**Kick-off: six-axis collaborative robot arm for vocational colleges**

The national purchasing office for vocational colleges will invite tenders for small arms on which students learn programming and machine tending. We plan for 800 a year. Colleges keep their equipment for ten years and repair it themselves, and the tender scores this.

**What it must do**
- Carry 3 kg at the tool flange, with 590 mm from shoulder axis to wrist centre.
- Turn at 180°/s, and at 200°/s on the last two axes.
- Travel each way at least: base and tool turn 300°, shoulder 120°, elbow 135°, wrist bend 130° in any tool position.
- Return to a point within ±0.1 mm.
- Weigh no more than 20 kg, so that two people can move it easily.
- Hold the load at full reach when power fails, sinking no more than 5 mm.
- Stop on contact with a person within the limits of ISO/TS 15066.
- Let students teach positions by hand at the tool.

**Where it works**
- Training workshops at 5 to 40 °C, with dust and splashes: IP54.
- No loose cables along the arm.
- A college technician must be able to change any joint drive or circuit board on site with hand tools.

**What it must fit**
- Bench plates with six M6 threads on a 140 mm circle.
- Grippers to ISO 9409-1-50-4-M6, wired through a twelve-pin, A-coded M12 plug: 24 V, three inputs, three outputs and two analogue inputs.
- Our existing control cabinet: 48 V DC and EtherCAT, through a 21 x 21 mm heavy-duty connector with twelve contacts and earth. Average draw is to be about 100 W. Stops follow IEC 60204-1, category 1.

**Money**
Works cost is to stay under €6,500 without the cabinet, and tooling under €250,000. Processes and suppliers are open.

## Design

**1. The worst pose sets the torques**

The worst pose is the arm stretched level. The flange is then 590 + 155 = 745 mm from the shoulder, so the payload alone asks 29.4 N x 0.745 m = 22 N m. With the arm's own estimated mass, the shoulder bears about 57 N m, the elbow 29 and the wrist bend 6. For ±0.1 mm at that distance, a joint must return within 0.1/745 rad, or 28 arcseconds.

**2. Two axes share one housing**

Six single joints would need six housings, six caps and six drive boards. I pair the axes in three modules: base and shoulder, elbow and forearm roll, wrist bend and tool roll. Each has a barrel and a stem at right angles, one cap and one two-axis board. The three boards are alike, so a college stocks one spare. This halves the number of housings, caps and boards and serves the cost aim.

**3. The forearm passes beside the wrist**

A forked forearm would hold the wrist at both sides, but its second leg would cover the module's cap and need another bearing. I use a one-sided forearm that curves away from its root. The bare flange folds back past it with about 3 mm to spare. The button block, 57.5 mm from the tool axis, does not pass. While it faces the forearm, the controller stops the wrist bend 35° short of folded back. The 3 mm gap could crush a guiding student's fingers, so the controller must end the wrist bend's travel at 130° in every tool position, with a monitored safety limit just beyond. Whether the 25 mm that ISO 13854 asks for a finger then remains, with a plug in the M12 socket, has to be measured; folded-back poses are lost. At 150°, the elbow too can bring the forearm within 25 mm of the upper arm, so its travel must be cut towards the 135° asked. The links are 266 and 324 mm long.

**4. Gears and motors follow the gravity load**

A planetary gear with 3 arcminutes of play would let the flange move 0.65 mm, so I choose strain wave gears of ratio 101. Each comes with a crossed roller bearing that carries the next link. Rated output is the lower of the gear's mean torque and motor torque x 101 x 0.7.

| Axes | Gear size | Motor | Worst gravity load | Rated / peak | Brake at output |
|---|---|---|---|---|---|
| 1, 2 | 20 | 1.0 N m | 57 N m | 64 / 107 N m | 131 N m |
| 3, 4 | 17 | 0.5 N m | 29 N m | 35 / 70 N m | 71 N m |
| 5, 6 | 14 | 0.25 N m | 6 N m | 14 / 36 N m | 35 N m |

One size down fails at the shoulder (51 N m mean against 57) and at the elbow (14 against 29). Both axes of a module use the same drive, which leaves three drive sizes instead of six. The motors must reach 3,030 rpm, and 3,370 rpm at the wrist.

The links are held by M3 screws at 1.6 N m, about 2,670 N each. By friction at 0.15, twelve on a 62 mm circle carry 149 N m. The smaller joints carry 130 and 70 N m. All exceed both peak and brake torque, but the shoulder's exceeds its brake by only 14%. Tightening by torque can scatter more than that, so the joint must be worked out again at the lowest preload.

**5. Each drive comes out as a cartridge**

Gear, motor, brake and encoders form one unit that slides into its housing from the output side. A technician changes the unit and never opens a gear. Casing flange and seat plate centre it, and a dowel sets its angle.

One encoder disc turns with the motor. A second turns with the cable tube, which brings the output angle to the rear. One board between them reads both. Each disc sits on a ring that is set against a 0.5 mm feeler and locked, so the tolerances of the long stack do not enter the reading gap.

**6. Sand cores make the hollow links**

The links must be stiff and hollow, with wires inside. Die casting fails on shape: the upper arm's hand holes are 71.5 and 63.5 mm wide, narrower than the hollow behind them, so a steel core could not be withdrawn. Sand cores can be shaken out, and their patterns suit six different castings at 800 a year. I take A356 with nominal 4.5 mm walls.

At the upper arm's waist, the section modulus is roughly 14,000 mm³. The shoulder's 107 N m peak gives about 8 MPa there, so stiffness and casting set the wall, not strength.

**7. The wires twist instead of bending outside**

Cables pass through tubes with bores of 13, 11 and 9 mm. The data pairs limit the twist: 2,000° per metre for 1 mm pairs and 1,250° for the 1.6 mm pairs in the base. A whole turn therefore needs 180 or 288 mm of free length. Axes 1, 4, 5 and 6 get 345, 200, 188 and 204 mm, partly as a loop in the link. Acetal liners keep the wires off the tube's edge.

**8. Turning seams get their own seals**

An acetal band covers the gap at each joint and holds two rubber lip rings, one on the housing and one on the link. Caps close on sponge gaskets, and covers on O-rings. There are no fans. An aluminium plate and a gap pad lead about 6 W from each drive board to the housing: at 3 K/W, the board runs 18 K warmer than the housing.

**9. Stopping and feeling contact**

Torque sensors in six joints would add cost, so contact is sensed from motor current. Gear friction blurs that signal, which is the price of the choice. Stretched out at 180°/s, the flange moves at 3.14 x 0.745 = 2.3 m/s. The load alone would then strike a chest of 25 N/mm with about 2.3 x √(3 x 25,000) = 630 N, where ISO/TS 15066 allows 280 N. With people in reach, the controller must therefore keep to a monitored speed limit, set by measured contact forces; work gets slower. The limit lies below 280/√(3 x 25,000) = 1.0 m/s, as the arm's own mass adds to the blow. At a commanded stop, the drives halt and hold the arm while the brakes close. When power fails, a 35 V suppressor empties the brake coils quickly. With an expected 20 ms to bite, free fall from rest gives ½ x 9.81 x 0.02² = 2 mm, to which the way until standstill adds.

**10. The hand end**

The tool head is milled, as it has ports and threads on many sides. It carries three buttons, the M12 socket and a plugged spare port opposite. The flange is a separate piece, so the tool board can be reached from the front.

**Making**
- Base, three housings, upper arm and forearm: sand-cast A356 ordered to T6, milled and painted. Both hubs of the upper arm are milled in one clamping, which makes axes 2 and 3 parallel.
- Caps and round covers: moulded PC-ABS, with brass sleeves under the screws.
- Casings, seat plates, rings and output flanges: turned aluminium. Shafts: turned and ground 42CrMo4.
- Tool head and flange: milled 6061-T6.
- Base plate, heel lid, spiders and heat plates: laser-cut aluminium, milled where needed.
- Cable brackets: stamped stainless steel.
- Bands and tube liners: turned acetal. Cable guides: moulded acetal. Seam seals: moulded NBR. Gaskets and gap pads: die-cut.
- Bought: gears, motors, brakes, bearings, seals, code discs and connectors.

**Assembly and service**
1. Build the six cartridges, set both encoder rings and lock them.
2. Fit two cartridges to each housing, then heat plate, gap pad, drive board and seam bands.
3. Bolt up from the base: shoulder module, upper arm, elbow module, forearm, wrist module, tool head and tool board.
4. Thread the harnesses, push their contacts into the plugs, and hold them with ties or bushes on both sides of each joint.
5. Fit the tool flange, close caps, covers and base plate, and set the zeros.

To change a drive, the technician switches off, props the arm beyond the joint so that it cannot drop, opens cover and cap, unplugs the drive's leads, unpins the harness, unbolts the link, then unscrews and draws the cartridge. The base drive is reached from below, so the arm first comes off the bench. The tool drive has no cover: its screws are reached once tool flange and tool board are off. The zeros are then set again.

**Check against the brief**
- 3 kg: met on torque by estimate, 57 of 64 N m at the shoulder. A load centred 100 mm beyond the flange adds 3 N m: 60 of 64 N m at the shoulder, 32 of 35 at the elbow. That is too close to call on estimated masses; both sums must be redone with weighed parts and the motors' heat in closed housings. The supplier must confirm the roller bearings' moment rating.
- Reach: met, 266 + 324 = 590 mm.
- Travel: met. Base and tool turn 360°, shoulder 135° (on a bench about 123°, where the elbow would touch it), elbow 150° (to be cut towards 135°), wrist bend 145° with the block facing the forearm, to become 130°. There are no hard stops, so the controller alone limits travel. An overrun could tear the wires, so every axis needs a monitored limit, which is still to be set up.
- Speeds: to be tested with the ordered windings; with people in reach, the contact limit keeps them lower.
- ±0.1 mm: to be tested.
- Mass: met by estimate, 17 kg; to be weighed.
- Holding without power: met, 131 against 57 N m at the shoulder. Sinking: to be tested.
- Contact limits: missed at full speed, to be tested at the reduced one; this is the least certain target.
- Teaching by hand: buttons provided; guiding force to be tested.
- IP54, 5 to 40 °C and 100 W: to be tested.
- No outside cables along the arm: met.
- Repair on site: provided for, with a contact extractor among the hand tools; to be tested. An encoder board comes out only with its cartridge.
- Ten years of use: not shown. The life of gears, bearings and twisting wires must be worked out for the colleges' yearly hours, which the buyer has to give.
- Bench, gripper and M12 interfaces: met.
- Cabinet: connector and EtherCAT match. The arm also needs three separately fused and switched 48 V rails and a braking resistor; I must ask the buyer whether the existing cabinet has them.
- Stop category 1: provided for, with the cabinet opening the motor and brake rails 0.5 s after the halt; to be tested.
- Cost and tooling: not costed; suppliers' prices must settle both before release. Shared drives, like boards, sand casting and current sensing serve them.
- Castings: the thick rings at hubs and drive seats may hold voids. The foundry should section the first ones. The screw torques also depend on the T6 treatment.

**Trapped fingers and hard blows: still open**

The model that follows still folds the wrist back to 3 mm, lets the elbow turn to 150° and has no lower speed near people: the controller must still get all three limits. They hold up the arm's release: no student works at the arm until they are in and measured. Both encoders of a joint report through one drive board, so whether board and cabinet can monitor the limits safely must be checked first.

design.py (build123d, millimetres) builds the pieces and their assembly, and ends with product, the parts list, where each made piece names the folder of its shop programs. Part 1 of 3:

FILE: design.py
"""Six-axis collaborative arm, 3 kg at 590 mm: three two-axis joint modules, an upper arm and a one-sided forearm."""

import functools
import math
from dataclasses import dataclass

from build123d import *


# ---------------------------------------------------------------- axes
SHOULDER_HEIGHT = 193
UPPER_ARM = 266
FOREARM = 324
TOOL_LENGTH = 155
POSE = (0, -62, -59.5, 55, 16, 47)  # axes 1 to 6, from the arm standing straight up
TRAVEL = (360, 135, 150, 360, 360, 360)  # each way
# The controller keeps the button block off the forearm: while the block faces it (axis 6 within 80 degrees of 180), axis 5 keeps 35 degrees from folded back.
SPEED = (180, 180, 180, 180, 200, 200)
RATIO = 101  # flexspline held, circular spline out

# ---------------------------------------------------------------- screws and fits
# Race, link and lid screws are class 12.9, at 2, 1.6 and 1.3 N m in castings treated to T6; screws on gaskets take 0.25 N m.
# Screws through plastics take 0.5 N m, all of it on brass sleeves (106 MPa). They have a dry nylon patch and no liquid locker, which would crack PC-ABS.
# The other screws and set screws go in with medium thread locker, which is not listed under joins
PITCH = {2: 0.4, 2.5: 0.45, 3: 0.5, 4: 0.7, 5: 0.8, 6: 1}
CLEARANCE = {2: 2.4, 2.5: 2.7, 3: 3.4, 6: 6.6}
CAP_HEAD = {2: (3.8, 1.5), 2.5: (4.5, 2), 3: (5.5, 2.5), 4: (7, 3)}  # ISO 4762: head, key
COUNTERBORE = {2: 4.2, 2.5: 5, 3: 6.5}
TAP_RUNOUT = 2
LEAD_IN = 0.5
PILOT_PLAY = 0.04
RECESS_PLAY = 0.03  # casing flange and seat plate, turned to g6, pilot the cartridge in the housing's H7 recess
SPIGOT_PLAY = 0.02  # g6 in H7
BEARING_PRESS = 0.01  # M7 in a bore, k5 on a shaft
TUBE_PRESS = 0.05  # u7 in H7
BOND_GAP = 0.05
DOWEL, DOWEL_LENGTH = 3, 12
DOWEL_SEAT, DOWEL_SLIP = 2.99, 3.02  # for an m6 pin
DOWEL_REACH = 4  # into the casing's flange and into the circular spline
DOWEL_ROOM = 3.2  # the hole ordered in the circular spline: its rim centres the output flange, the dowel only lines up the screws, and these carry the torque
SNAP_RING, SNAP_GROOVE = (1.2, 1.75), (1.3, 0.5)  # along and across the axis
SLEEVE_D, SLEEVE_BORE, SLEEVE_DRAFT, SHORT_SLEEVE = 4.5, 3.2, 0.1, 3  # each is as long as the plastic round it is thick

# ---------------------------------------------------------------- drive cartridge; z runs from its seat to the output
RECESS = 9  # the seat lies this deep in the housing
CASING_FLANGE = 4.5
CASING_WALL = 3
PLATE = 3
SPIGOT, SPIGOT_RING = 1.5, (3, 1.2)  # the ring, by length and wall, reaches past the windings
INNER_SEAL_WIDTH = 5
LIP = 1
WAVE_SPRING, WAVE_BITE = 1.5, 0.15  # fitted height, and how far the squeezed washer is drawn into each seat
ROTOR_OVERHANG = 2
AIR_GAP = 0.6
CAM_HUB = 5
FLAT_DEPTH = 0.5
OUTPUT_FLANGE = 4.5
OUTPUT_BOSS = 9
OUTPUT_RIM = 2
FRONT_MOUTH, BELL = 2, 3  # radii of the output flange's mouth, and of the acetal bells over which the trunk leaves the cable tube
LINER_LENGTH, LINER_WALL, LINER_PRESS, LINER_HEAD = 20, 0.6, 0.08, (4, 1.5)  # its seat is reamed H7; the head by overhang and thickness
GUIDE_D, GUIDE, GUIDE_RELIEF = 20, 2, 0.7  # the relief clears the tube's bearing
GUIDE_LENGTH, GUIDE_WALL, GUIDE_PLAY, GUIDE_DRAFT = 20, 0.8, 0.5, 0.3  # its snout; play and draft on the diameter
GUIDE_CIRCLE, GUIDE_SCREWS = 39, (75, -75)
TUBE_WALL, TUBE_SKIM, TUBE_FLAT = 1.5, 0.2, 0.2
BRAKE_LENGTH = 14
BRAKE_PLATE, BRAKE_DISC, BRAKE_ARMATURE, BRAKE_GAP = 1.5, 2, 2, 0.15
BRAKE_SCREWS = (60, 180, 300)
CASING_SCREWS = (0, 180)
FLANGE_SCREWS = (90, 270)
FLANGE_SCREW_SEAT, FLANGE_SCREW_SINK, CASING_SCREW_SINK = 6, 3.2, 2.2
MOTOR_LEADS, BRAKE_LEADS, ENCODER_PLUG = 35, 20, -28  # degrees round the axis
LEAD_GROOVE = 7
DISC_D, DISC_BORE, DISC = 34.5, 20, 1  # axial nonius code disc for the iC-MU150
POLE_PAIRS, POLE, TRACK_SPACING = 32, 1.5, 3.6  # its tracks lie at radii of 15.3 and 11.7
READ_HEAD, FEELER = 0.9, 0.5  # with the board screwed down, each ring is slid up to a feeler on its read head and locked there
DISC_GAP = READ_HEAD + FEELER
RING_D, RING_CLEAR, RING_SCREW = 30, 0.4, 1.6  # the turned rings that carry the discs; the set screw's distance from their back
RING_FLOAT, RING_HUB = 1, (2, 2.5)  # a ring can be set so far each way; wall and length of the motor ring's hub
RING_KEY_WAY = 90  # with the rotor turned so far, the key passes between brake screw and standoff
POST_CIRCLE = 42
POSTS = (0, 120, 240)
SHORT_POST, LONG_POST, POST_STUD = 6, 8, 5
TUBE_BEARING = (20, 27, 4)  # 6704
SPIDER_D, SPIDER_ARM, SPIDER, SPIDER_SINK = 33, 7, 4, 2.5
SPIDER_TIE = (27.8, 4, 6.5, 1.5)  # the tee that takes a cable tie: reach, neck, width and length of its head
HEAT_SEAT, HEAT_PLATE = -7.8, 3  # the seat lies this far from the crossing of the axes
HEAT_CIRCLE, HEAT_LUGS, HEAT_SPOT = 58, (88, 125, 235, 272), 11
HEAT_FIELD = (1.5, 27, 38, 4)  # middle, width, length and corner radius of the field under the power stages
CLINCH_D, CLINCH_LENGTH = 4.2, 8
BOARD_CIRCLE, BOARD_POSTS = 39, (60, 180, 300)
BOARD = 1.6
ENCODER_BOARD_D, ENCODER_BOARD_BORE = 50, 18
ENCODER_NOTCH = (29, 18, 12)  # way, inner radius, width
DRIVE_BOARD_D = 68
DRIVE_BOARD_FLATS = (-26, 23)
TRUNK_SLOT = (193, 2)  # way and width: the wires slip out through it when the board is changed
TRUNK_PLUG = (-1.5, 25.5)  # the two trunk sockets lie either side of the middle
MOTOR_PLUGS, BRAKE_PLUGS, ENCODER_PLUGS = ((-14, -11.7), (17.5, 5.5)), ((-22.3, -11.5), (19, 17.5)), ((-22.3, 13), (18.8, -17.3))  # barrel's, stem's
BUSH_HOLE, BUSH_FLATS, BUSH_BORE, BUSH_HEAD, BUSH_LENGTH = 10, 9, 4.6, 5.6, 14
BUSH_ROOM = 13
BRACKET_SHEET, BRACKET_WIDTH, BRACKET_HEIGHT = 1.5, 8, 13
BRACKET_TOE, BRACKET_HEEL = 3.5, 6
TIE_OFFSET = 2  # of the bundle from the bracket's screw
BRACKET_WINDOW = (3, 3)
BRACKET_BAR = 11.5  # height at which a tie holds the harness
# At the axes that make a whole turn each way, the trunk has a loop of slack in the link: angle, radius and height over the web, from the tie inward
SLACK_LOOPS = {1: ((-60, 33, 13), (-120, 34, 17), (-180, 32, 21), (-240, 27, 24), (-300, 21, 25), (-360, 13, 23)),
               4: ((35, 28, 9), (65, 26, 9), (90, 16, 11), (115, 5, 6)),
               5: ((-40, 27, 13), (-70, 29, 14), (-95, 20, 15), (-125, 8, 11)),
               6: ((105, 20, 15), (70, 24, 13), (35, 20, 15), (-5, 9, 14))}

# ---------------------------------------------------------------- castings and covers
WALL = 4.5
STOCK = 2  # cast on where a face is machined
WEB = 6  # flange of a link
WEB_SPOT = 1.5  # depth of the spot faces in it
SEAT_RING = 10
SEAM_GAP = 0.8  # at each edge of a band; the lip of a seam seal shows in it
SEAM_SEAL = (1.6, 2, 3.4, 0.25)  # radial room for its body, where that begins and ends from the sealed face, squeeze of its lip
SEAM_BEAD = 0.3  # the band's rebate presses the seal's bead so far onto the outer race
BARREL_SWELL = (1.07, 1.095, 1.05, 0.92, 0.7)  # radius over the band's, from the band to the cap's end
CROWN, CROWN_ROUND = 3, 4
CAP_SLANT = 31
CAP_WALL = 2.5
CAP_GASKET, CAP_GAP, CAP_LIP = 2, 1.3, 1  # closed-cell EPDM sponge, which the cap squeezes with about 50 N
CAP_BOSS = (9, 1.8)  # width and height of the pad that runs from the top screw to the seam
CAP_DISH, CAP_RING = 0.5, (0.32, 3, 0.9)  # depth of the dish in its end; the ring groove round that: radius over the band, width, depth
CAP_SCREWS = (63, -63)
CAP_GRIP = 14
CAP_NOTCH, CAP_POST = 7, 7.5
LUG, LUG_DEPTH, LUG_SPOT = 10, 6.5, 12
TONGUE, TONGUE_SINK, TONGUE_SCREW = 14, 3.4, 7  # lug under the cap's top screw: length, depth under the skin, place of the screw
COVER_HEIGHT = 6.5
COVER_WALL = 2
COVER_GAP, COVER_FLOOR = 0.2, 2.8  # its rim, and the floors of its notches, over the link's seat
COVER_SINK, COVER_LAND = 2.2, 0.7  # the bore for its spigot
SEAL_RAMP, BORE_RAMP, SPIGOT_RAMP = 20, 1.1, 0.6  # lead-ins for the O-ring to ISO 3601-2: their angle, and their lengths in the bore and on the spigot
COVER_STEP, COVER_STEP_PLAY = 0.3, 0.2  # the shoulder that pushes the O-ring past the bore's lead-in: depth under the seat, play on the diameter
COVER_CORD, COVER_GLAND, COVER_SPIGOT = 1.5, 1.15, 1.2  # O-ring, its radial room, and the spigot's wall
COVER_FOOT, COVER_LUG = 7.5, 7  # the feet land on lugs that reach this deep
COVER_NOTCH = 10
SCOOP_RISE = 10


@dataclass(frozen=True)
class Size:
    """The sizes of one two-axis module."""
    gear: int
    band: float
    band_width: float  # from the housing to the link
    barrel: float  # from the crossing of the axes to the end of the barrel
    stem: float  # to the end of the stem
    back: float  # to the end of the cap
    split: float  # to the cap's seam
    blend: float
    cover: float
    cover_round: float
    cover_circle: float
    race: float
    race_width: float
    race_screws: int
    race_screw_length: int
    hat: float
    spline: float
    spline_width: float
    pitch: float
    link_screws: tuple  # in each quarter turn
    stator: float
    stator_bore: float
    stack: float
    winding: float
    rotor_bore: float
    journal: float
    bearing: float
    bearing_width: float
    inner_seal: float
    nose: float
    outer_seal: float
    seal_width: float
    tube: float
    brake: float
    pilot: float
    bracket_spot: float
    wave: tuple  # washer behind the rear bearing: bore, sheet, free height, N/mm

    race_circle = property(lambda s: s.race - 6)
    spline_circle = property(lambda s: s.spline - {20: 8}.get(s.gear, 6))
    brake_circle = property(lambda s: s.brake - 6)
    casing = property(lambda s: s.stator + 2 * CASING_WALL)
    tail = property(lambda s: s.journal - 1)
    opening = property(lambda s: s.spline_circle + 9.5)
    collar = property(lambda s: s.band + 0.5)
    lead_radius = property(lambda s: (s.stator + s.stator_bore) / 4)
    bracket_at = property(lambda s: (s.spline_circle / 2 - 3, -1))
    lug_circle = property(lambda s: s.band - 17)
    tube_bore = property(lambda s: s.tube - 2 * TUBE_WALL)
    tube_seat = property(lambda s: s.tube - TUBE_SKIM)
    shaft_bearing = property(lambda s: (s.journal, s.bearing, s.bearing_width))
    wave_d = property(lambda s: s.bearing - 0.4)
    preload = property(lambda s: (s.wave[2] - WAVE_SPRING) * s.wave[3])
    cover_bore = property(lambda s: s.cover - 2 * COVER_LAND)
    cover_spigot = property(lambda s: s.cover_bore - 2 * COVER_GLAND)
    z_snap = property(lambda s: CASING_FLANGE + s.bearing_width)
    z_seal = property(lambda s: s.z_snap + 2.5)
    z_hat = property(lambda s: CASING_FLANGE + PLATE)
    z_race = property(lambda s: s.z_hat + s.hat + s.race_width)
    z_spline = property(lambda s: s.z_race + 1 + s.spline_width)
    z_cam = property(lambda s: s.z_spline - s.spline_width - CAM_HUB)
    z_nose = property(lambda s: s.z_spline + s.seal_width + 1.5)
    z_link = property(lambda s: s.z_spline + OUTPUT_FLANGE)
    z_web = property(lambda s: s.z_link + WEB)
    z_rim = property(lambda s: RECESS + s.band_width)
    z_stack = property(lambda s: CASING_FLANGE - 2 - s.winding - s.stack)
    z_wall = property(lambda s: s.z_stack - s.winding - 1)
    z_back = property(lambda s: s.z_wall - s.bearing_width - WAVE_SPRING - LIP)
    z_brake = property(lambda s: s.z_back - BRAKE_LENGTH)
    z_board = property(lambda s: s.z_brake - LONG_POST)
    z_motor_disc = property(lambda s: s.z_board + DISC_GAP + DISC)
    z_output_disc = property(lambda s: s.z_board - BOARD - DISC_GAP - DISC)
    z_spider = property(lambda s: s.z_board - BOARD - SHORT_POST)
    z_tail = property(lambda s: s.z_motor_disc + LIP + RING_FLOAT)
    z_end = property(lambda s: s.z_spider - LIP)
    z_tube = property(lambda s: s.z_link + OUTPUT_BOSS - FRONT_MOUTH - 0.2)


LARGE = Size(gear=20, band=95, band_width=15.5, barrel=67.5, stem=110, back=71, split=39, blend=19, cover=78, cover_round=5.5, cover_circle=62,
             race=90, race_width=17.5, race_screws=12, race_screw_length=35, hat=3, spline=70, spline_width=7.5, pitch=51, link_screws=(22.5, 45, 67.5),
             stator=70, stator_bore=51, stack=14, winding=5, rotor_bore=40, journal=25, bearing=37, bearing_width=7,
             inner_seal=40, nose=22, outer_seal=30, seal_width=4, tube=16, brake=64, pilot=40, bracket_spot=14, wave=(30.6, 0.4, 2.8, 42))
MEDIUM = Size(gear=17, band=85, band_width=10.5, barrel=62.5, stem=100, back=64.5, split=35, blend=19, cover=70, cover_round=4, cover_circle=56,
              race=80, race_width=16, race_screws=12, race_screw_length=35, hat=3, spline=60, spline_width=6.5, pitch=43, link_screws=(22.5, 45, 67.5),
              stator=60, stator_bore=43, stack=10, winding=4.5, rotor_bore=33, journal=20, bearing=32, bearing_width=7,
              inner_seal=35, nose=18, outer_seal=26, seal_width=4, tube=14, brake=56, pilot=34, bracket_spot=15, wave=(26.4, 0.35, 2.7, 38))
SMALL = Size(gear=14, band=75, band_width=9, barrel=57.5, stem=95, back=58, split=31, blend=19, cover=64, cover_round=4.5, cover_circle=52,
             race=70, race_width=14, race_screws=8, race_screw_length=30, hat=2.5, spline=50, spline_width=6, pitch=35, link_screws=(22.5, 67.5),
             stator=50, stator_bore=35, stack=8, winding=4, rotor_bore=26, journal=17, bearing=26, bearing_width=5,
             inner_seal=28, nose=15, outer_seal=21, seal_width=3, tube=12, brake=48, pilot=28, bracket_spot=14, wave=(21.4, 0.3, 2.5, 36))
SIZES = (LARGE, MEDIUM, SMALL)

# Sections of the links: middle of the belly (x, z), middle of the back (x, z), then half width, crown and edge radius of belly and back
UPPER_ARM_ROWS = (
    ((0, 84), (0, 130.7), 49, 45.5, 0.3, 0.3, 2, 4.5),
    ((14, 84), (14, 132), 47.5, 43.5, 0.8, 0.8, 2.5, 4.5),
    ((42, 84), (42, 135), 42, 36, 1.5, 1.5, 4, 4),
    ((85, 83), (85, 136), 38, 27.5, 2, 1.5, 4, 4),
    ((140, 81), (140, 134), 36, 24, 2, 1.5, 4, 4),
    ((190, 77.5), (190, 130.5), 36, 26, 2, 1.5, 4, 4),
    ((232, 74.5), (232, 126), 38.5, 33.5, 1.5, 1.5, 4, 4),
    ((254, 74), (254, 123), 43, 39, 0.8, 0.8, 2.5, 4),
    ((UPPER_ARM, 74), (UPPER_ARM, 121.7), 44, 41, 0.3, 0.3, 2, 4))
FOREARM_ROWS = (
    ((159, 0), (111, 0), 44, 44, 2.5, 0.3, 4, 2),
    ((161.5, 18), (111.5, 24), 43, 42.5, 1.5, 2, 4, 3.5),
    ((168, 35), (112.5, 55), 39, 37, 1.5, 7, 4, 5),
    ((177.5, 47), (125, 82), 35, 32, 1.5, 8, 4, 5),
    ((191, 56), (152, 100), 32, 27, 1.5, 4.5, 4, 4),
    ((211, 68.5), (192, 110.5), 29, 23, 1.5, 2.5, 4, 4),
    ((236, 75.5), (229, 115), 26.5, 21, 1.5, 2, 4, 4),
    ((260, 77.5), (260, 117.5), 26.5, 21.5, 1.5, 2, 4, 4),
    ((286, 73.5), (286, 118.5), 31, 26, 1.5, 2, 3, 4),
    ((308, 68.5), (308, 116.5), 37, 33, 0.8, 1, 2, 3),
    ((FOREARM, 67.5), (FOREARM, 115.2), 39, 36, 0.3, 0.3, 2, 2.5))
SHOULDER_SEAT, ELBOW_SEAT, WRIST_SEAT = 130, 121, 114.5  # where the round covers lie
SHOULDER_SCOOP, ELBOW_SCOOP, WRIST_SCOOP = (116, 60), (92, 47), (66, 17)  # radius and set-back of the ramp round each, at its full rise
HEEL_SEAT, HEEL_LID = 154.5, 4  # lid over the screws of axis 4

# ---------------------------------------------------------------- base
BASE_D, BASE_RIM = 156, 22
BASE_SHOULDER, BASE_WAIST = (73.5, 28.5), (58, 47)
BASE_HOLLOW = ((58, 0), (57, 27), (49, 43.5))
BASE_CIRCLE, BASE_BOLTS = 140, (30, 90, 150, 210, 270, 330)
BASE_POCKET, BASE_FOOT = 13, 10
BASE_DOWELS, BASE_DOWEL, BASE_DOWEL_DEPTH = (60, 240), 6, 8
BASE_THREAD = 7
BASE_FLAT = 69
BASE_PLATE_D, BASE_PLATE, BASE_PLATE_SINK = 130, 2, 5
BASE_GASKET, BASE_GAP = 1, 0.8
BASE_PLATE_CIRCLE, BASE_PLATE_SCREWS = 122, (45, 105, 165, 195, 255, 315)
EARTH_WAY, EARTH_HEIGHT, EARTH_RECESS, EARTH_FLOOR, EARTH_THREAD = -60, 12, 15, 68, 6
EARTH_STUD, EARTH_BOSS, EARTH_LUG = (0, -31), 1.5, 0.8  # place of the inner earth screw, its pad and each of the two lugs under it
INLET_HEIGHT, INLET_LENGTH = 19.5, 56.5
INLET_FLANGE = (40, 28, 2.5)  # heavy-duty size 3A (21 x 21)
INLET_SCREWS, INLET_CUTOUT, INLET_DEPTH = 30, 22, 16  # screw pitch and square panel cut-out of size 3A

# ---------------------------------------------------------------- tool head; z runs from the wrist centre
HEAD_D, HEAD_NECK, HEAD_END = 84, 78, 143
HEAD_GROOVE = (109.5, 1, 0.6)  # place, width, depth
HEAD_CAVITY = 64
BLOCK_REACH, BLOCK_START, BLOCK_ROUND = 57.5, 114, 2
BLOCK_SIDE, BLOCK_LEAN = 37.5, 17  # distance of the side flats from the axis, and their taper
BLOCK_POCKET = (32, 52.5, 34, 117.5)  # from, to, width, floor
BUTTONS = ((0, 122.5), (-12, 135), (12, 135))
BUTTON_THREAD, BUTTON_LENGTH = (8, 0.75), 8
SOCKET_AT = (31, 129.5)  # along the side flat, and z
SOCKET_PANEL = (19, 62, 24, 0.4)  # the sunk panel round it: set-back of its middle, length, width, depth
SOCKET_THREAD, SOCKET_LENGTH, SOCKET_HOLE = (14, 1), 8, 15
SOCKET_SQUARE, SOCKET_PLATE, SOCKET_COLLAR = 22, 1.5, 21  # the square plate lies still in the panel, and the round collar turns on it
SOCKET_CORD, SOCKET_GLAND = 2, 19  # O-ring in the plate's bore, squeezed by a quarter between collar and panel
LID, LID_TONGUE, LID_BEVEL = 5, 2, 1.5
LID_POCKET = (40, 3.5, 1)  # room for the trunk's loop: diameter, depth, chamfer
LID_CIRCLE, LID_SCREWS, LID_DOWEL, LID_THREAD = 74, (36, 108, 180, 252, 324), 144, 8
ISO_RIM, ISO_CIRCLE, ISO_RECESS, ISO_DEPTH, ISO_PIN = 63, 50, 31.5, 6, 6  # ISO 9409-1-50-4-M6
ISO_SCREWS, ISO_THREAD = (45, 135, 225, 315), 8
SCALLOP, SCALLOP_CIRCLE, SCALLOPS = 12, 72, range(0, 360, 60)  # notches in the rim
TOOL_BOARD_D, TOOL_BOARD_BORE = 58, 13  # the trunk's plug passes the bore
TOOL_POST_CIRCLE, TOOL_POSTS = 51, (45, 135, 225, 315)
TOOL_PLUGS = ((-23.5, 0), (15.5, -6.5))  # trunk, socket
BUTTON_PLUGS = ((22, 1), (15.5, 10.5), (15.5, 4.5))  # the first lies under the board
BUTTON_LEADS = (24, 32, 40)
TOOL_TIE, TOOL_TIE_HOLES = (-11.5, 6.5), (7, 3)  # place of the tie; spacing and size of its two holes

# ---------------------------------------------------------------- frames
# A module has z along its barrel and x along its stem; a link has x along its length and z along its far axis.
UP = (Align.CENTER, Align.CENTER, Align.MIN)
DOWN = (Align.CENTER, Align.CENTER, Align.MAX)
FLIP = Rot(180, 0, 0)
TO_X = Rot(0, 90, 0)
HALF_TURN = Rot(0, 0, 180)
AXIS_2 = Pos(0, 0, SHOULDER_HEIGHT) * Rot(90, 0, 0)
SHOULDER_AT = AXIS_2 * Rot(0, 0, -90)
UPPER_ARM_AT = AXIS_2 * Rot(0, 0, 90 + POSE[1])
ELBOW_AT = UPPER_ARM_AT * Pos(UPPER_ARM, 0, 0) * Rot(0, 0, POSE[2])
FOREARM_AT = ELBOW_AT * Rot(POSE[3], 0, 0)
WRIST_AT = FOREARM_AT * Pos(FOREARM, 0, 0) * Rot(0, 0, -POSE[4])
TOOL_AT = WRIST_AT * TO_X * Rot(0, 0, POSE[5])
MODULE_AT = {LARGE: SHOULDER_AT, MEDIUM: ELBOW_AT, SMALL: WRIST_AT}

# The seat of each drive as its link sees it; x points the way that the harness leaves.
BASE_HUB = Pos(0, 0, SHOULDER_HEIGHT - LARGE.stem + RECESS) * FLIP
SHOULDER_HUB = Pos(0, 0, LARGE.barrel - RECESS)
ELBOW_HUB = Pos(UPPER_ARM, 0, MEDIUM.barrel - RECESS) * HALF_TURN
ROOT_HUB = Pos(MEDIUM.stem - RECESS, 0, 0) * TO_X * HALF_TURN
WRIST_HUB = Pos(FOREARM, 0, SMALL.barrel - RECESS) * HALF_TURN
TOOL_HUB = Pos(0, 0, SMALL.stem - RECESS)
SHOULDER_COVER = Pos(0, 0, SHOULDER_SEAT)
ELBOW_COVER = Pos(UPPER_ARM, 0, ELBOW_SEAT) * HALF_TURN
HEEL_COVER = Pos(HEEL_SEAT, 0, 0) * TO_X * HALF_TURN
WRIST_COVER = Pos(FOREARM, 0, WRIST_SEAT) * HALF_TURN
BASE_PLATE_AT = Pos(0, 0, BASE_PLATE_SINK - BASE_GAP - BASE_PLATE)
INLET = Pos(BASE_FLAT, 0, INLET_HEIGHT) * TO_X * Rot(0, 0, 90)
EARTH = Rot(0, 0, EARTH_WAY) * Pos(EARTH_FLOOR, 0, EARTH_HEIGHT) * TO_X
EARTH_STUD_AT = Pos(*EARTH_STUD, BASE_HOLLOW[-1][1] - EARTH_BOSS) * FLIP
SOCKET = Rot(0, 0, 90 - BLOCK_LEAN) * Pos(BLOCK_SIDE - SOCKET_PANEL[3], -SOCKET_AT[0], SOCKET_AT[1]) * TO_X
SPARE_PORT = Rot(0, 0, BLOCK_LEAN - 90) * Pos(BLOCK_SIDE - SOCKET_PANEL[3], *SOCKET_AT) * TO_X * HALF_TURN  # on the block's far side
PORTS = (SOCKET, SPARE_PORT)
BUTTON_SEATS = [Pos(BLOCK_REACH, y, z) * TO_X for y, z in BUTTONS]


def barrel_seat(s):
    return Pos(0, 0, s.barrel - RECESS) * HALF_TURN


def stem_seat(s):
    return Pos(s.stem - RECESS, 0, 0) * TO_X


def cap_seam(s):
    """The slanted face of a housing; z points into the cap."""
    return Pos(0, 0, -s.split) * Rot(0, 180 + CAP_SLANT, 0)


def seam_z(s, x):
    return -s.split - x * math.tan(math.radians(CAP_SLANT))


def lug_z(s):
    """The flat on which the cap's two posts stand."""
    return math.ceil(seam_z(s, circle(s.lug_circle, CAP_SCREWS)[0][0] - (LUG - 1) / 2))


def tongue_root(s):
    """x of the flat under the cap's top screw, and the z at which it leaves the seam."""
    x = TONGUE_SINK - round(BARREL_SWELL[1] * s.band / 2 - 0.3, 1)
    return x, seam_z(s, x)


def circle(d, angles):
    return [(d / 2 * math.cos(math.radians(a)), d / 2 * math.sin(math.radians(a))) for a in angles]


def race_holes(s):
    return circle(s.race_circle, [(k + 0.5) * 360 / s.race_screws for k in range(s.race_screws)])


def link_holes(s):
    return circle(s.spline_circle, [quarter + a for quarter in range(0, 360, 90) for a in s.link_screws])


def dowel_hole(s):
    return circle(s.spline_circle, [180])


def clocking_hole(s):
    return circle(s.race_circle, [90])


def motor_ring_screw(s):
    """The tip of its set screw on the shaft's flat."""
    return Pos(s.tail / 2 - FLAT_DEPTH, 0, s.z_brake - RING_CLEAR - RING_SCREW) * TO_X


def output_ring_screw(s):
    """The tip of its set screw on the tube's flat."""
    return Pos(s.tube_seat / 2 - TUBE_FLAT, 0, s.z_spider + RING_CLEAR + RING_SCREW) * TO_X


# ---------------------------------------------------------------- features
def level(z, at=Location()):
    """A face that looks along +z of a frame."""
    return Plane(at * Pos(0, 0, z))


def under(z, at=Location()):
    """A face that looks along -z of a frame, with the frame's own x."""
    return Plane(at * Pos(0, 0, z) * FLIP)


def bores(face, points, d, depth, mode=Mode.SUBTRACT):
    """Plain holes into a face; a negative depth goes the other way."""
    with BuildSketch(face) as holes:
        with Locations(*points):
            Circle(d / 2)
    extrude(holes.sketch, amount=-depth, mode=mode)


def threads(face, points, d, depth):
    """Blind tapped holes, with the rest of the drilled hole below them."""
    bores(face, points, d, depth)
    bores(face, points, d - PITCH[d], depth + math.copysign(TAP_RUNOUT, depth))


def reamed(face, points, d, depth):
    """Blind reamed holes, with the rest of the drilled hole below them."""
    bores(face, points, d, depth)
    bores(face, points, round(d - 0.2, 1), depth + math.copysign(1, depth))


def corners(profile):
    """Points (radius, z) of a profile of (diameter, z) or (diameter, z, chamfer)."""
    plain = [Vector(p[0] / 2, p[1]) for p in profile]
    points = []
    for k, p in enumerate(profile):
        ends = [plain[k] + (q - plain[k]).normalized() * p[2] for q in (plain[k - 1], plain[(k + 1) % len(plain)])] if len(p) > 2 else [plain[k]]
        points += [(e.X, e.Y) for e in ends]
    return points


def half_section(profile, at=Location()):
    with BuildSketch(Plane(at * Plane.XZ.location)) as half:
        with BuildLine():
            Polyline(*corners(profile), close=True)
        make_face()
    return half.sketch


def round_mouth(part, d, z, radius):
    fillet(part.edges().filter_by(GeomType.CIRCLE).filter_by(lambda e: abs(2 * e.radius - d) + abs(e.arc_center.Z - z) < 0.01), radius)


def axis_of(at):
    return Axis(at.position, Plane(at).z_dir)


def ring_profile(bore, outside, z0, z1, edge=0.3):
    return [(bore, z0, edge), (outside, z0, edge), (outside, z1, edge), (bore, z1, edge)]


def notches(face, d, angles, width):
    """Round-ended slots that run outward from a circle."""
    with BuildSketch(face) as slots:
        for a in angles:
            with Locations(Rot(0, 0, a) * Pos(d / 2 + 15, 0)):
                SlotCenterToCenter(30, width)
    return slots.sketch


def arms(d, angles, width):
    """Round-ended arms from the middle of a sketch out to a circle."""
    for a in angles:
        with Locations(Rot(0, 0, a) * Pos(d / 4, 0)):
            SlotCenterToCenter(d / 2, width)


# ---------------------------------------------------------------- module housings and caps
@functools.cache
def barrel_body(s, wall=0):
    fore, middle, aft, corner, end = (k * s.band / 2 for k in BARREL_SWELL)
    mouth, knee = (wall - s.band / 2, s.barrel), (wall - corner, CROWN + wall - s.back)
    with BuildPart() as body:
        with BuildSketch(Plane.XZ) as half:
            with BuildLine():
                Spline(mouth, (wall - fore, s.barrel / 2), (wall - middle, 0), (wall - aft, -0.55 * s.back), knee)
                Polyline(knee, (-end, wall - s.back), (0, wall - s.back), (0, s.barrel), mouth)
            make_face()
            fillet(half.vertices().sort_by_distance((*knee, 0))[0], max(CROWN_ROUND - wall, 1.5))
        revolve(axis=Axis.Z)
    return body.part


@functools.cache
def module_body(s, wall=0):
    """Barrel and stem, blended."""
    r = s.band / 2 - wall
    with BuildPart() as body:
        add(barrel_body(s, wall))
        for x, swell in ((s.stem, 0.001), (0, 0.035 * s.band)):
            with BuildSketch(Plane((x, 0, 0), x_dir=(0, 0, 1), z_dir=(1, 0, 0))):
                Ellipse(r, r + swell)
        loft()
        fillet(body.edges().filter_by(lambda e: 1 < e.bounding_box().min.X and e.bounding_box().max.X < s.stem - 1), s.blend + wall)
    return body.part


def tongue(s, stock=0):
    """The wedge that reaches under the cap for its top screw."""
    x, z = tongue_root(s)
    lean = math.tan(math.radians(CAP_SLANT))
    deep = x + (TONGUE - 2) * lean + 2.5
    with BuildPart() as wedge:
        with BuildSketch(Plane.XZ):
            Polygon((x - stock, z + 6), (x - stock, z - TONGUE), (x + 2.5, z - TONGUE), (deep, z - 2), (deep, z), align=None)
        extrude(amount=LUG / 2, both=True)
    return wedge.part


@functools.cache
def module_room(s):
    """The hollow of a housing as it is cast."""
    bore, recess, outside = s.casing - 2 * STOCK, s.race - 2 * STOCK - 1, s.band + 30
    with BuildPart() as room:
        add(module_body(s, WALL))
        for seat in (barrel_seat(s), stem_seat(s)):
            ring = [(recess, RECESS + 1), (recess, STOCK), (bore, STOCK), (bore, STOCK - SEAT_RING), (bore + 12, STOCK - SEAT_RING - 6), (outside, STOCK - SEAT_RING - 7), (outside, RECESS + 1)]
            revolve(half_section(ring, seat), axis_of(seat), mode=Mode.SUBTRACT)
        extrude(notches(level(lug_z(s) - WEB_SPOT), s.lug_circle, CAP_SCREWS, LUG - 1), amount=LUG_DEPTH + WEB_SPOT, mode=Mode.SUBTRACT)
        extrude(notches(level(HEAT_SEAT - WEB_SPOT), HEAT_CIRCLE, HEAT_LUGS, LUG - 1), amount=WEB + WEB_SPOT, mode=Mode.SUBTRACT)
        add(tongue(s, WEB_SPOT), mode=Mode.SUBTRACT)
    return room.part


def make_housing(s):
    x, z = tongue_root(s)
    with BuildPart() as housing:
        add(module_body(s))
        add(module_room(s), mode=Mode.SUBTRACT)
        split(bisect_by=Plane(cap_seam(s)), keep=Keep.BOTTOM)
        add(tongue(s))
        for seat in (barrel_seat(s), stem_seat(s)):
            bore = [(0, RECESS), (s.race + 2 * LEAD_IN, RECESS), (s.race, RECESS - LEAD_IN), (s.race, 0), (s.casing + 1, 0), (s.casing + 1, -SEAT_RING - 1), (0, -SEAT_RING - 1)]
            revolve(half_section(bore, seat), axis_of(seat), mode=Mode.SUBTRACT)
            threads(level(0, seat), race_holes(s), 3, SEAT_RING - 0.5)
            reamed(level(0, seat), clocking_hole(s), DOWEL_SEAT, DOWEL_LENGTH - DOWEL_REACH)
        bores(level(HEAT_SEAT), circle(HEAT_CIRCLE, HEAT_LUGS), HEAT_SPOT, 2 * WEB_SPOT)
        bores(level(HEAT_SEAT), circle(HEAT_CIRCLE, HEAT_LUGS), 3, -WEB)
        bores(level(lug_z(s)), circle(s.lug_circle, CAP_SCREWS), LUG_SPOT, 15)
        bores(level(lug_z(s)), circle(s.lug_circle, CAP_SCREWS), 3, -LUG_DEPTH - 1)
        bores(Plane.YZ.offset(x), [(0, z - TONGUE_SCREW)], 3, -10)
    return housing.part


@functools.cache
def cap_outside(s):
    (width, height), (share, groove, depth) = CAP_BOSS, CAP_RING
    rim = 2 * share * s.band
    with BuildPart() as cap:
        add(barrel_body(s))
        with BuildSketch(Plane(cap_top_screw(s) * Pos(0, 0, height) * Rot(0, -1, 0))):
            Circle(width / 2)
            Polygon((0, -width / 2), (TONGUE, -width / 2 - 0.5), (TONGUE, width / 2 + 0.5), (0, width / 2), align=None)
        extrude(amount=-height - 1)
        dish = [(0, 0), (rim, 0), (rim - groove, depth), (rim - 2 * groove, CAP_DISH), (0, CAP_DISH)]
        revolve(half_section(dish, Pos(0, 0, -s.back)), Axis.Z, mode=Mode.SUBTRACT)
        extrude(notches(under(lug_z(s) - CAP_GRIP), s.lug_circle, CAP_SCREWS, CAP_NOTCH), amount=12, taper=-2, mode=Mode.SUBTRACT)
    return cap.part


@functools.cache
def cap_room(s):
    x, _ = tongue_root(s)
    with BuildPart() as room:
        add(barrel_body(s, CAP_WALL))
        with Locations(Pos(x, 0, tongue_root(s)[1] - TONGUE) * Rot(0, -0.6, 0)):  # pad that lies on the tongue
            Box(10, s.band, 4 * s.back, align=(Align.MAX, Align.CENTER, Align.CENTER), mode=Mode.SUBTRACT)
        extrude(notches(under(lug_z(s) - CAP_GRIP + COVER_WALL), s.lug_circle, CAP_SCREWS, CAP_NOTCH + 2 * COVER_WALL), amount=14, taper=-2, mode=Mode.SUBTRACT)
        with Locations(*[(*p, lug_z(s)) for p in circle(s.lug_circle, CAP_SCREWS)]):
            Cone(CAP_POST / 2 + 0.3, CAP_POST / 2, CAP_GRIP, align=DOWN, mode=Mode.SUBTRACT)
    return room.part


def cap_posts(s):
    with BuildPart() as posts:
        with Locations(*[(*p, lug_z(s)) for p in circle(s.lug_circle, CAP_SCREWS)]):
            Cone(CAP_POST / 2 + 0.3, CAP_POST / 2, CAP_GRIP, align=DOWN)
    return posts.part


def cap_post_holes(s):
    with BuildPart() as holes:
        with Locations(*[(*p, lug_z(s)) for p in circle(s.lug_circle, CAP_SCREWS)]):
            Cone(SLEEVE_D / 2, SLEEVE_D / 2 + SLEEVE_DRAFT, CAP_GRIP, align=DOWN)
    return holes.part


def cap_top_screw(s):
    """The face under the head of the cap's top screw."""
    x, z = tongue_root(s)
    return Pos(x - TONGUE_SINK + 0.4, 0, z - TONGUE_SCREW) * Rot(0, -90, 0)


def make_cap(s):
    with BuildPart() as cap:
        add(cap_outside(s))
        add(cap_room(s), mode=Mode.SUBTRACT)
        split(bisect_by=level(CAP_GAP, cap_seam(s)))
        add(cap_posts(s))
        add(cap_post_holes(s), mode=Mode.SUBTRACT)
        bores(Plane(cap_top_screw(s)), [(0, 0)], COUNTERBORE[3], -3)
        bores(Plane(cap_top_screw(s)), [(0, 0)], SLEEVE_D + SLEEVE_DRAFT, TONGUE_SINK)
    return cap.part


def make_cap_gasket(s):
    """Its edge stands out as the lip round the cap."""
    seam = Plane(cap_seam(s))
    outer, inner = (seam.to_local_coords(barrel_body(s, wall).split(seam, Keep.BOTTOM).faces().filter_by(seam)[0]) for wall in (-CAP_LIP, CAP_WALL))
    with BuildPart() as gasket:
        extrude(outer, amount=CAP_GASKET, dir=(0, 0, 1))
        extrude(inner, amount=CAP_GASKET, dir=(0, 0, 1), mode=Mode.SUBTRACT)
    return gasket.part


def band_profile(s):
    """z = 0 is the housing's face; the rib in its bore lies between the two seam seals."""
    wall, _, end, _ = SEAM_SEAL
    rebate, low, high = s.race + 2 * wall, SEAM_GAP, s.band_width - SEAM_GAP
    return [(rebate, low, 0.2), (s.band, low, 0.2), (s.band, high, 0.2), (rebate, high, 0.2), (rebate, s.band_width - end), (s.race + 0.2, s.band_width - end),
            (s.race + 0.2, end), (rebate, end)]


def seam_seal_profile(s):
    """Its body is squeezed between band and outer race like an O-ring, and its greased lip leans outward on the face z = 0."""
    wall, start, end, squeeze = SEAM_SEAL
    outside = s.race + 2 * wall
    return [(s.race + 0.4, end), (s.race - 2 * SEAM_BEAD, (start + end) / 2), (s.race + 0.4, start - 0.4), (outside - 0.4, -squeeze), (outside + 1, 0.2), (outside - 1, start),
            (outside, start), (outside, end)]


def make_seam_seal(s):
    with BuildPart() as seal:
        revolve(half_section(seam_seal_profile(s)), Axis.Z)
    return seal.part


def make_band(s):
    with BuildPart() as band:
        revolve(half_section(band_profile(s)), Axis.Z)
    return band.part


# ---------------------------------------------------------------- links
def link_section(row, wall):
    (x0, z0), (x1, z1), belly, back, belly_crown, back_crown, belly_round, back_round = row
    across = Vector(x1 - x0, 0, z1 - z0)
    low, high = wall, across.length - wall
    a, b = (low + belly_crown, belly - wall), (high - back_crown, back - wall)
    bulge = 0.1 + (belly - back) / 6
    with BuildSketch(Plane((x0, 0, z0), x_dir=across, z_dir=across.cross(Vector(0, 1, 0)))) as outline:
        with BuildLine():
            ThreePointArc((a[0], -a[1]), (low, 0), a)
            SagittaArc(a, b, bulge)
            ThreePointArc(b, (high, 0), (b[0], -b[1]))
            SagittaArc((b[0], -b[1]), (a[0], -a[1]), bulge)
        make_face()
        fillet(outline.vertices().sort_by(Axis.X)[:2], belly_round)
        fillet(outline.vertices().sort_by(Axis.X)[-2:], back_round)
    return outline.sketch.face()


@functools.cache
def link_body(rows, wall=0):
    """A loft through the rows, closed round at each end about the joint's axis."""
    sections = [link_section(row, wall) for row in rows]
    with BuildPart() as body:
        loft(sections)
        for k, way in ((0, 1), (-1, -1)):
            (x0, z0), (x1, z1) = rows[k][:2]
            revolve(sections[k].split(Plane.XZ, Keep.BOTTOM), Axis((x0, 0, z0), (way * (x1 - x0), 0, way * (z1 - z0))), 180)
    return body.part


def scoop(s, seat, ramp, grow=0):
    """The ramp by which a link's back falls to the seat of a cover."""
    with BuildPart() as hollow:
        with BuildSketch(level(-grow, seat)):
            Circle(s.cover / 2 + 0.5 + grow / 2)
        with BuildSketch(level(SCOOP_RISE - grow, seat)):
            with Locations((-ramp[1], 0)):
                Circle(ramp[0] + grow / 2)
        loft()
    return hollow.part


def opening(s, face):
    """The hand hole under a cover, with the two lugs for its screws."""
    with BuildSketch(face) as hole:
        Circle(s.opening / 2)
        add(notches(Plane.XY, s.cover_circle, FLANGE_SCREWS, LUG), mode=Mode.SUBTRACT)
    return hole.sketch


def hub_block(s, hub):
    """Keeps the core off a link's skirt and web."""
    bores(level(s.z_web + WEB_SPOT, hub), [(0, 0)], s.race + 2 * WALL, s.z_web, Mode.SUBTRACT)


def hub_collar(s, hub):
    bores(level(s.z_rim, hub), [(0, 0)], s.collar, -11, Mode.ADD)


def hub_profile(s):
    """The room for gear and output flange, and the pilot bore."""
    heads = s.z_race + 4
    return [(0, s.z_rim), (s.race + 1 + 2 * LEAD_IN, s.z_rim), (s.race + 1, s.z_rim + LEAD_IN), (s.race + 1, heads), (s.spline + 12, heads), (s.spline + 12, s.z_link),
            (s.pilot, s.z_link, LEAD_IN), (s.pilot, s.z_web + WEB_SPOT), (0, s.z_web + WEB_SPOT)]


def hub_features(s, hub, cast=True):
    """Where a link is bolted to an output: recess, pilot, dowel and screw circle."""
    revolve(half_section(hub_profile(s), hub), axis_of(hub), mode=Mode.SUBTRACT)
    bores(level(s.z_web, hub), link_holes(s), CLEARANCE[3], WEB)
    bores(level(s.z_link, hub), dowel_hole(s), DOWEL_SLIP, -WEB)
    if cast:
        bores(level(s.z_web, hub), link_holes(s) + dowel_hole(s), COUNTERBORE[3], -WEB_SPOT)
        bores(level(s.z_web, hub), [s.bracket_at], s.bracket_spot, -WEB_SPOT)
        bores(level(s.z_web, hub), [s.bracket_at], 2.5, WEB)


def cover_rim(s, seat, ramp=None):
    """Keeps the core off the rim under a cover, and opens the hand hole in it."""
    if ramp:
        add(scoop(s, seat, ramp, WALL), mode=Mode.SUBTRACT)
    else:
        bores(level(-WALL, seat), [(0, 0)], s.cover + 1 + 2 * WALL, -30)
    extrude(opening(s, level(-WALL - 1, seat)), amount=WALL + 1)
    extrude(notches(level(-COVER_LUG, seat), s.cover_circle, FLANGE_SCREWS, LUG), amount=COVER_LUG, mode=Mode.SUBTRACT)


def flare(length):
    """What an O-ring's lead-in of this length takes off a diameter."""
    return 2 * length * math.tan(math.radians(SEAL_RAMP))


def cover_features(s, seat):
    bores(Plane(seat), [(0, 0)], s.cover_bore, COVER_SINK)
    revolve(half_section([(0, 0), (s.cover_bore + flare(BORE_RAMP), 0), (s.cover_bore, -BORE_RAMP), (0, -BORE_RAMP)], seat), axis_of(seat), mode=Mode.SUBTRACT)
    bores(Plane(seat), circle(s.cover_circle, FLANGE_SCREWS), 3, COVER_LUG)


@functools.cache
def upper_arm_outside():
    with BuildPart() as arm:
        add(link_body(UPPER_ARM_ROWS))
        hub_collar(LARGE, SHOULDER_HUB)
        hub_collar(MEDIUM, ELBOW_HUB)
    return arm.part


@functools.cache
def upper_arm_room():
    with BuildPart() as room:
        add(link_body(UPPER_ARM_ROWS, WALL))
        hub_block(LARGE, SHOULDER_HUB)
        hub_block(MEDIUM, ELBOW_HUB)
        cover_rim(LARGE, SHOULDER_COVER, SHOULDER_SCOOP)
        cover_rim(MEDIUM, ELBOW_COVER, ELBOW_SCOOP)
    return room.part


def make_upper_arm():
    with BuildPart() as arm:
        add(upper_arm_outside())
        add(scoop(LARGE, SHOULDER_COVER, SHOULDER_SCOOP), mode=Mode.SUBTRACT)
        add(scoop(MEDIUM, ELBOW_COVER, ELBOW_SCOOP), mode=Mode.SUBTRACT)
        add(upper_arm_room(), mode=Mode.SUBTRACT)
        hub_features(LARGE, SHOULDER_HUB)
        hub_features(MEDIUM, ELBOW_HUB)
        cover_features(LARGE, SHOULDER_COVER)
        cover_features(MEDIUM, ELBOW_COVER)
    return arm.part


@functools.cache
def forearm_outside():
    with BuildPart() as arm:
        add(link_body(FOREARM_ROWS))
        hub_collar(MEDIUM, ROOT_HUB)
        hub_collar(SMALL, WRIST_HUB)
    return arm.part


@functools.cache
def forearm_room():
    with BuildPart() as room:
        add(link_body(FOREARM_ROWS, WALL))
        hub_block(MEDIUM, ROOT_HUB)
        hub_block(SMALL, WRIST_HUB)
        cover_rim(MEDIUM, HEEL_COVER)
        cover_rim(SMALL, WRIST_COVER, WRIST_SCOOP)
    return room.part


def make_forearm():
    with BuildPart() as arm:
        add(forearm_outside())
        add(scoop(SMALL, WRIST_COVER, WRIST_SCOOP), mode=Mode.SUBTRACT)
        add(forearm_room(), mode=Mode.SUBTRACT)
        hub_features(MEDIUM, ROOT_HUB)
        hub_features(SMALL, WRIST_HUB)
        bores(Plane(HEEL_COVER), [(0, 0)], MEDIUM.cover + 1, -25)
        cover_features(MEDIUM, HEEL_COVER)
        cover_features(SMALL, WRIST_COVER)
    return arm.part


def cover_spigot_profile(s):
    """Shoulder, seat and lead-in for the O-ring; z = 0 is the link's seat."""
    step = s.cover_bore - COVER_STEP_PLAY
    return [(0, COVER_GAP), (step, COVER_GAP), (step, -COVER_STEP), (s.cover_spigot, -COVER_STEP), (s.cover_spigot, SPIGOT_RAMP - COVER_SINK),
            (s.cover_spigot - flare(SPIGOT_RAMP), -COVER_SINK), (0, -COVER_SINK)]


@functools.cache
def cover_outside(s):
    """A round cover with its spigot; z = 0 is the link's seat."""
    with BuildPart() as body:
        with Locations((0, 0, COVER_GAP)):
            Cone(s.cover / 2, s.cover / 2 - 0.25, COVER_HEIGHT - COVER_GAP, align=UP)
        revolve(half_section(cover_spigot_profile(s)), Axis.Z)
        fillet(body.edges().sort_by(Axis.Z)[-1], s.cover_round)
        extrude(notches(level(COVER_FLOOR), s.cover_circle, FLANGE_SCREWS, COVER_NOTCH - 1.5), amount=COVER_HEIGHT, taper=-10, mode=Mode.SUBTRACT)
    return body.part


@functools.cache
def cover_room(s):
    inside = s.cover_spigot / 2 - COVER_SPIGOT
    with BuildPart() as room:
        with Locations((0, 0, COVER_HEIGHT - COVER_WALL)):
            Cone(inside, inside - 0.25, COVER_HEIGHT + 1, align=DOWN)
        fillet(room.edges().sort_by(Axis.Z)[-1], s.cover_round - COVER_WALL - 1)
        extrude(notches(level(COVER_GAP), s.cover_circle, FLANGE_SCREWS, COVER_NOTCH + COVER_WALL), amount=COVER_HEIGHT, taper=-10, mode=Mode.SUBTRACT)
        extrude(notches(level(-COVER_SINK), s.cover_circle, FLANGE_SCREWS, COVER_FOOT), amount=COVER_SINK + COVER_GAP, taper=-1, mode=Mode.SUBTRACT)
    return room.part


def make_cover(s):
    with BuildPart() as cover:
        add(cover_outside(s))
        add(cover_room(s), mode=Mode.SUBTRACT)
        with Locations(*[(*p, -COVER_SINK) for p in circle(s.cover_circle, FLANGE_SCREWS)]):
            Cone(SLEEVE_D / 2, SLEEVE_D / 2 + SLEEVE_DRAFT, COVER_HEIGHT + COVER_SINK, align=UP, mode=Mode.SUBTRACT)
    return cover.part

def make_heel_lid():
    s = MEDIUM
    with BuildPart() as lid:
        Cylinder(s.cover / 2, HEEL_LID - COVER_SINK - COVER_GAP, align=UP)
        revolve(half_section(cover_spigot_profile(s), Pos(0, 0, -COVER_GAP)), Axis.Z)
        bores(level(HEEL_LID), circle(s.cover_circle, FLANGE_SCREWS), CLEARANCE[3], 2 * HEEL_LID)
    return lid.part


def make_cable_bracket():
    t = BRACKET_SHEET
    with BuildPart() as bracket:
        with BuildSketch(Plane.YZ) as angle:
            Polygon((-BRACKET_TOE, 0), (BRACKET_HEEL, 0), (BRACKET_HEEL, BRACKET_HEIGHT), (BRACKET_HEEL - t, BRACKET_HEIGHT), (BRACKET_HEEL - t, t), (-BRACKET_TOE, t), align=None)
            fillet(angle.vertices().sort_by_distance((BRACKET_HEEL, 0, 0))[0], 2 * t)
            fillet(angle.vertices().sort_by_distance((BRACKET_HEEL - t, t, 0))[0], t)
        extrude(amount=BRACKET_WIDTH / 2, both=True)
        bores(Plane.XY, [(0, 0)], CLEARANCE[2.5], -t)
        with Locations((0, BRACKET_HEEL, BRACKET_BAR - BRACKET_WINDOW[1])):
            Box(BRACKET_WINDOW[0], 4 * t, BRACKET_WINDOW[1], mode=Mode.SUBTRACT)
    return bracket.part


# ---------------------------------------------------------------- base
@functools.cache
def base_shell():
    top = (BASE_HUB * Pos(0, 0, LARGE.z_rim)).position.Z
    rim, neck = (BASE_D / 2 - 0.45, BASE_RIM), (LARGE.collar / 2, top)  # the rim has a degree of draft
    with BuildPart() as shell:
        with BuildSketch(Plane.XZ) as half:
            with BuildLine():
                Polyline(neck, (0, top), (0, BASE_HOLLOW[-1][1]), *BASE_HOLLOW[::-1], (BASE_D / 2, 0), rim)
                RadiusArc(rim, BASE_SHOULDER, -12)
                ThreePointArc(BASE_SHOULDER, BASE_WAIST, neck)
            make_face()
            for point, radius in zip(BASE_HOLLOW[1:], (20, 3)):
                fillet(half.vertices().sort_by_distance((*point, 0))[0], radius)
        revolve(axis=Axis.Z)
    return shell.part


def make_base():
    width, height, sink = INLET_FLANGE
    with BuildPart() as base:
        add(base_shell())
        hub_features(LARGE, BASE_HUB)
        extrude(notches(level(BASE_FOOT), BASE_CIRCLE, BASE_BOLTS, BASE_POCKET), amount=40, mode=Mode.SUBTRACT)
        bores(level(BASE_FOOT), circle(BASE_CIRCLE, BASE_BOLTS), CLEARANCE[6], BASE_FOOT)
        reamed(Plane.XY, circle(BASE_CIRCLE, BASE_DOWELS), BASE_DOWEL, -BASE_DOWEL_DEPTH)
        bores(Plane.XY, [(0, 0)], BASE_PLATE_D + 1, -BASE_PLATE_SINK)
        threads(level(BASE_PLATE_SINK), circle(BASE_PLATE_CIRCLE, BASE_PLATE_SCREWS), 3, -BASE_THREAD)
        bores(Plane(EARTH_STUD_AT), [(0, 0)], LUG, EARTH_BOSS, Mode.ADD)
        bores(Plane(EARTH_STUD_AT), [(0, 0)], 4, EARTH_BOSS + WEB_SPOT + WEB)
        split(bisect_by=Plane(INLET), keep=Keep.BOTTOM)
        with BuildSketch(Plane(INLET)):
            RectangleRounded(width + 0.4, height + 0.4, 3.2)
        extrude(amount=-sink, mode=Mode.SUBTRACT)
        with BuildSketch(Plane(INLET)):
            RectangleRounded(INLET_CUTOUT, INLET_CUTOUT, 3.2)
        extrude(amount=-INLET_DEPTH, mode=Mode.SUBTRACT)
        threads(level(-sink, INLET), circle(INLET_SCREWS, (0, 180)), 3, BASE_THREAD)
        bores(Plane(EARTH), [(0, 0)], EARTH_RECESS, -12)
        threads(Plane(EARTH), [(0, 0)], 5, EARTH_THREAD)
    return base.part


def make_base_plate():
    with BuildPart() as plate:
        Cylinder(BASE_PLATE_D / 2, BASE_PLATE, align=UP)
        bores(Plane.XY, circle(BASE_PLATE_CIRCLE, BASE_PLATE_SCREWS), CLEARANCE[3], -BASE_PLATE)
    return plate.part


def make_base_gasket():
    with BuildPart() as gasket:
        Cylinder(BASE_PLATE_D / 2, BASE_GASKET, align=UP)
        bores(Plane.XY, [(0, 0)], 2 * BASE_PLATE_CIRCLE - BASE_PLATE_D, -BASE_GASKET)
        bores(Plane.XY, circle(BASE_PLATE_CIRCLE, BASE_PLATE_SCREWS), CLEARANCE[3], -BASE_GASKET)
    return gasket.part


# ---------------------------------------------------------------- tool head
def block_outline(face):
    """The button block with its two tapering side flats."""
    lean = math.radians(BLOCK_LEAN)
    sides = [(x, (BLOCK_SIDE - x * math.sin(lean)) / math.cos(lean)) for x in (-HEAD_D, BLOCK_REACH)]
    with BuildSketch(face) as outline:
        Circle(HEAD_D / 2)
        Rectangle(BLOCK_REACH, 2 * BLOCK_SIDE, align=(Align.MIN, Align.CENTER))
        Polygon(*[(x, -y) for x, y in sides], *sides[::-1], align=None, mode=Mode.INTERSECT)
        fillet(outline.vertices().group_by(Axis.X)[-1], BLOCK_ROUND)
    return outline.sketch


def lid_outline(face):
    with BuildSketch(face) as outline:
        add(block_outline(Plane.XY))
        Circle(HEAD_D / 2)
        fillet(outline.vertices().filter_by(lambda v: HEAD_D / 4 < v.X < HEAD_D / 2), 10)
    return outline.sketch


def block_pocket(face, start):
    _, end, width, _ = BLOCK_POCKET
    with BuildSketch(face) as pocket:
        with Locations(((start + end) / 2, 0)):
            RectangleRounded(end - start, width, 3.5)
    return pocket.sketch


def socket_panel(face):
    back, length, width, _ = SOCKET_PANEL
    with BuildSketch(face) as panel:
        with Locations((0, back)):
            RectangleRounded(width, length, 1.6)
    return panel.sketch


def make_tool_head():
    rim, floor = (TOOL_HUB.position.Z + z for z in (SMALL.z_rim, SMALL.z_web))
    place, width, depth = HEAD_GROOVE
    with BuildPart() as head:
        neck = [(0, rim), (HEAD_D, rim, (HEAD_D - HEAD_NECK) / 2), (HEAD_D, place), (HEAD_D - 2 * depth, place), (HEAD_D - 2 * depth, place + width),
                (HEAD_D, place + width), (HEAD_D, BLOCK_START), (0, BLOCK_START)]
        revolve(half_section(neck), Axis.Z)
        extrude(block_outline(level(BLOCK_START)), amount=HEAD_END - BLOCK_START)
        bores(level(HEAD_END), [(0, 0)], HEAD_CAVITY, HEAD_END - floor)
        extrude(block_pocket(level(HEAD_END), HEAD_CAVITY / 4), amount=floor - HEAD_END, mode=Mode.SUBTRACT)
        extrude(block_pocket(level(HEAD_END), BLOCK_POCKET[0]), amount=BLOCK_POCKET[3] - HEAD_END, mode=Mode.SUBTRACT)
        hub_features(SMALL, TOOL_HUB, cast=False)
        bores(level(floor), circle(TOOL_POST_CIRCLE, TOOL_POSTS), 2.5, WEB)
        threads(level(HEAD_END), circle(LID_CIRCLE, LID_SCREWS), 3, LID_THREAD)
        reamed(level(HEAD_END), circle(LID_CIRCLE, [LID_DOWEL]), DOWEL_SEAT, LID_THREAD)
        for seat in BUTTON_SEATS:
            bores(Plane(seat), [(0, 0)], BUTTON_THREAD[0], BUTTON_LENGTH + 2)
        for port in PORTS:
            extrude(socket_panel(Plane(port)), amount=SOCKET_PANEL[3], mode=Mode.SUBTRACT)
            bores(Plane(port), [(0, 0)], SOCKET_THREAD[0], SOCKET_HOLE)
    return head.part


def make_socket_plate():
    with BuildPart() as plate:
        with BuildSketch():
            RectangleRounded(SOCKET_SQUARE, SOCKET_SQUARE, 2.5)
            Circle(SOCKET_GLAND / 2, mode=Mode.SUBTRACT)
        extrude(amount=SOCKET_PLATE)
    return plate.part


def make_tool_flange():  # seated on anaerobic flange sealant, which is not drawn
    pocket, depth, edge = LID_POCKET
    with BuildPart() as flange:
        extrude(lid_outline(level(HEAD_END)), amount=LID_TONGUE)
        disc = [(0, HEAD_END), (HEAD_D, HEAD_END), (HEAD_D, HEAD_END + LID, LID_BEVEL), (ISO_RIM, HEAD_END + LID), (ISO_RIM, TOOL_LENGTH, LEAD_IN),
                (ISO_RECESS, TOOL_LENGTH, LEAD_IN), (ISO_RECESS, TOOL_LENGTH - ISO_DEPTH), (0, TOOL_LENGTH - ISO_DEPTH)]
        revolve(half_section(disc), Axis.Z)
        bores(level(HEAD_END), [(0, 0)], HEAD_CAVITY - PILOT_PLAY, SPIGOT, Mode.ADD)
        bores(level(HEAD_END), [(0, 0)], HEAD_CAVITY - 4, SPIGOT)
        revolve(half_section([(0, 0), (pocket + 2 * edge, 0), (pocket, edge), (pocket, depth), (0, depth)], Pos(0, 0, HEAD_END)), Axis.Z, mode=Mode.SUBTRACT)
        bores(level(TOOL_LENGTH), circle(SCALLOP_CIRCLE, SCALLOPS), SCALLOP, TOOL_LENGTH - HEAD_END - LID)
        threads(level(TOOL_LENGTH), circle(ISO_CIRCLE, ISO_SCREWS), 6, ISO_THREAD)
        reamed(level(TOOL_LENGTH), circle(ISO_CIRCLE, [0]), ISO_PIN, ISO_DEPTH)
        bores(level(HEAD_END + LID), circle(LID_CIRCLE, LID_SCREWS), CLEARANCE[3], LID)
        bores(level(HEAD_END + LID), circle(LID_CIRCLE, LID_SCREWS), FLANGE_SCREW_SEAT, FLANGE_SCREW_SINK)
        bores(level(HEAD_END + LID), circle(LID_CIRCLE, [LID_DOWEL]), DOWEL_SLIP, LID)
    return flange.part


# ---------------------------------------------------------------- drive cartridge: made pieces
def casing_profile(s):
    seat, bore = s.z_wall - s.bearing_width - WAVE_SPRING, s.stator + BOND_GAP
    return [(s.journal + 3, s.z_back), (s.casing, s.z_back, 1), (s.casing, 0), (s.race - RECESS_PLAY, 0, LEAD_IN), (s.race - RECESS_PLAY, CASING_FLANGE, 0.3),
            (bore, CASING_FLANGE, LEAD_IN), (bore, s.z_stack), (s.stator - 1.5, s.z_stack), (s.stator - 1.5, s.z_wall), (s.bearing, s.z_wall, LEAD_IN),
            (s.bearing, seat), (s.journal + 3, seat)]
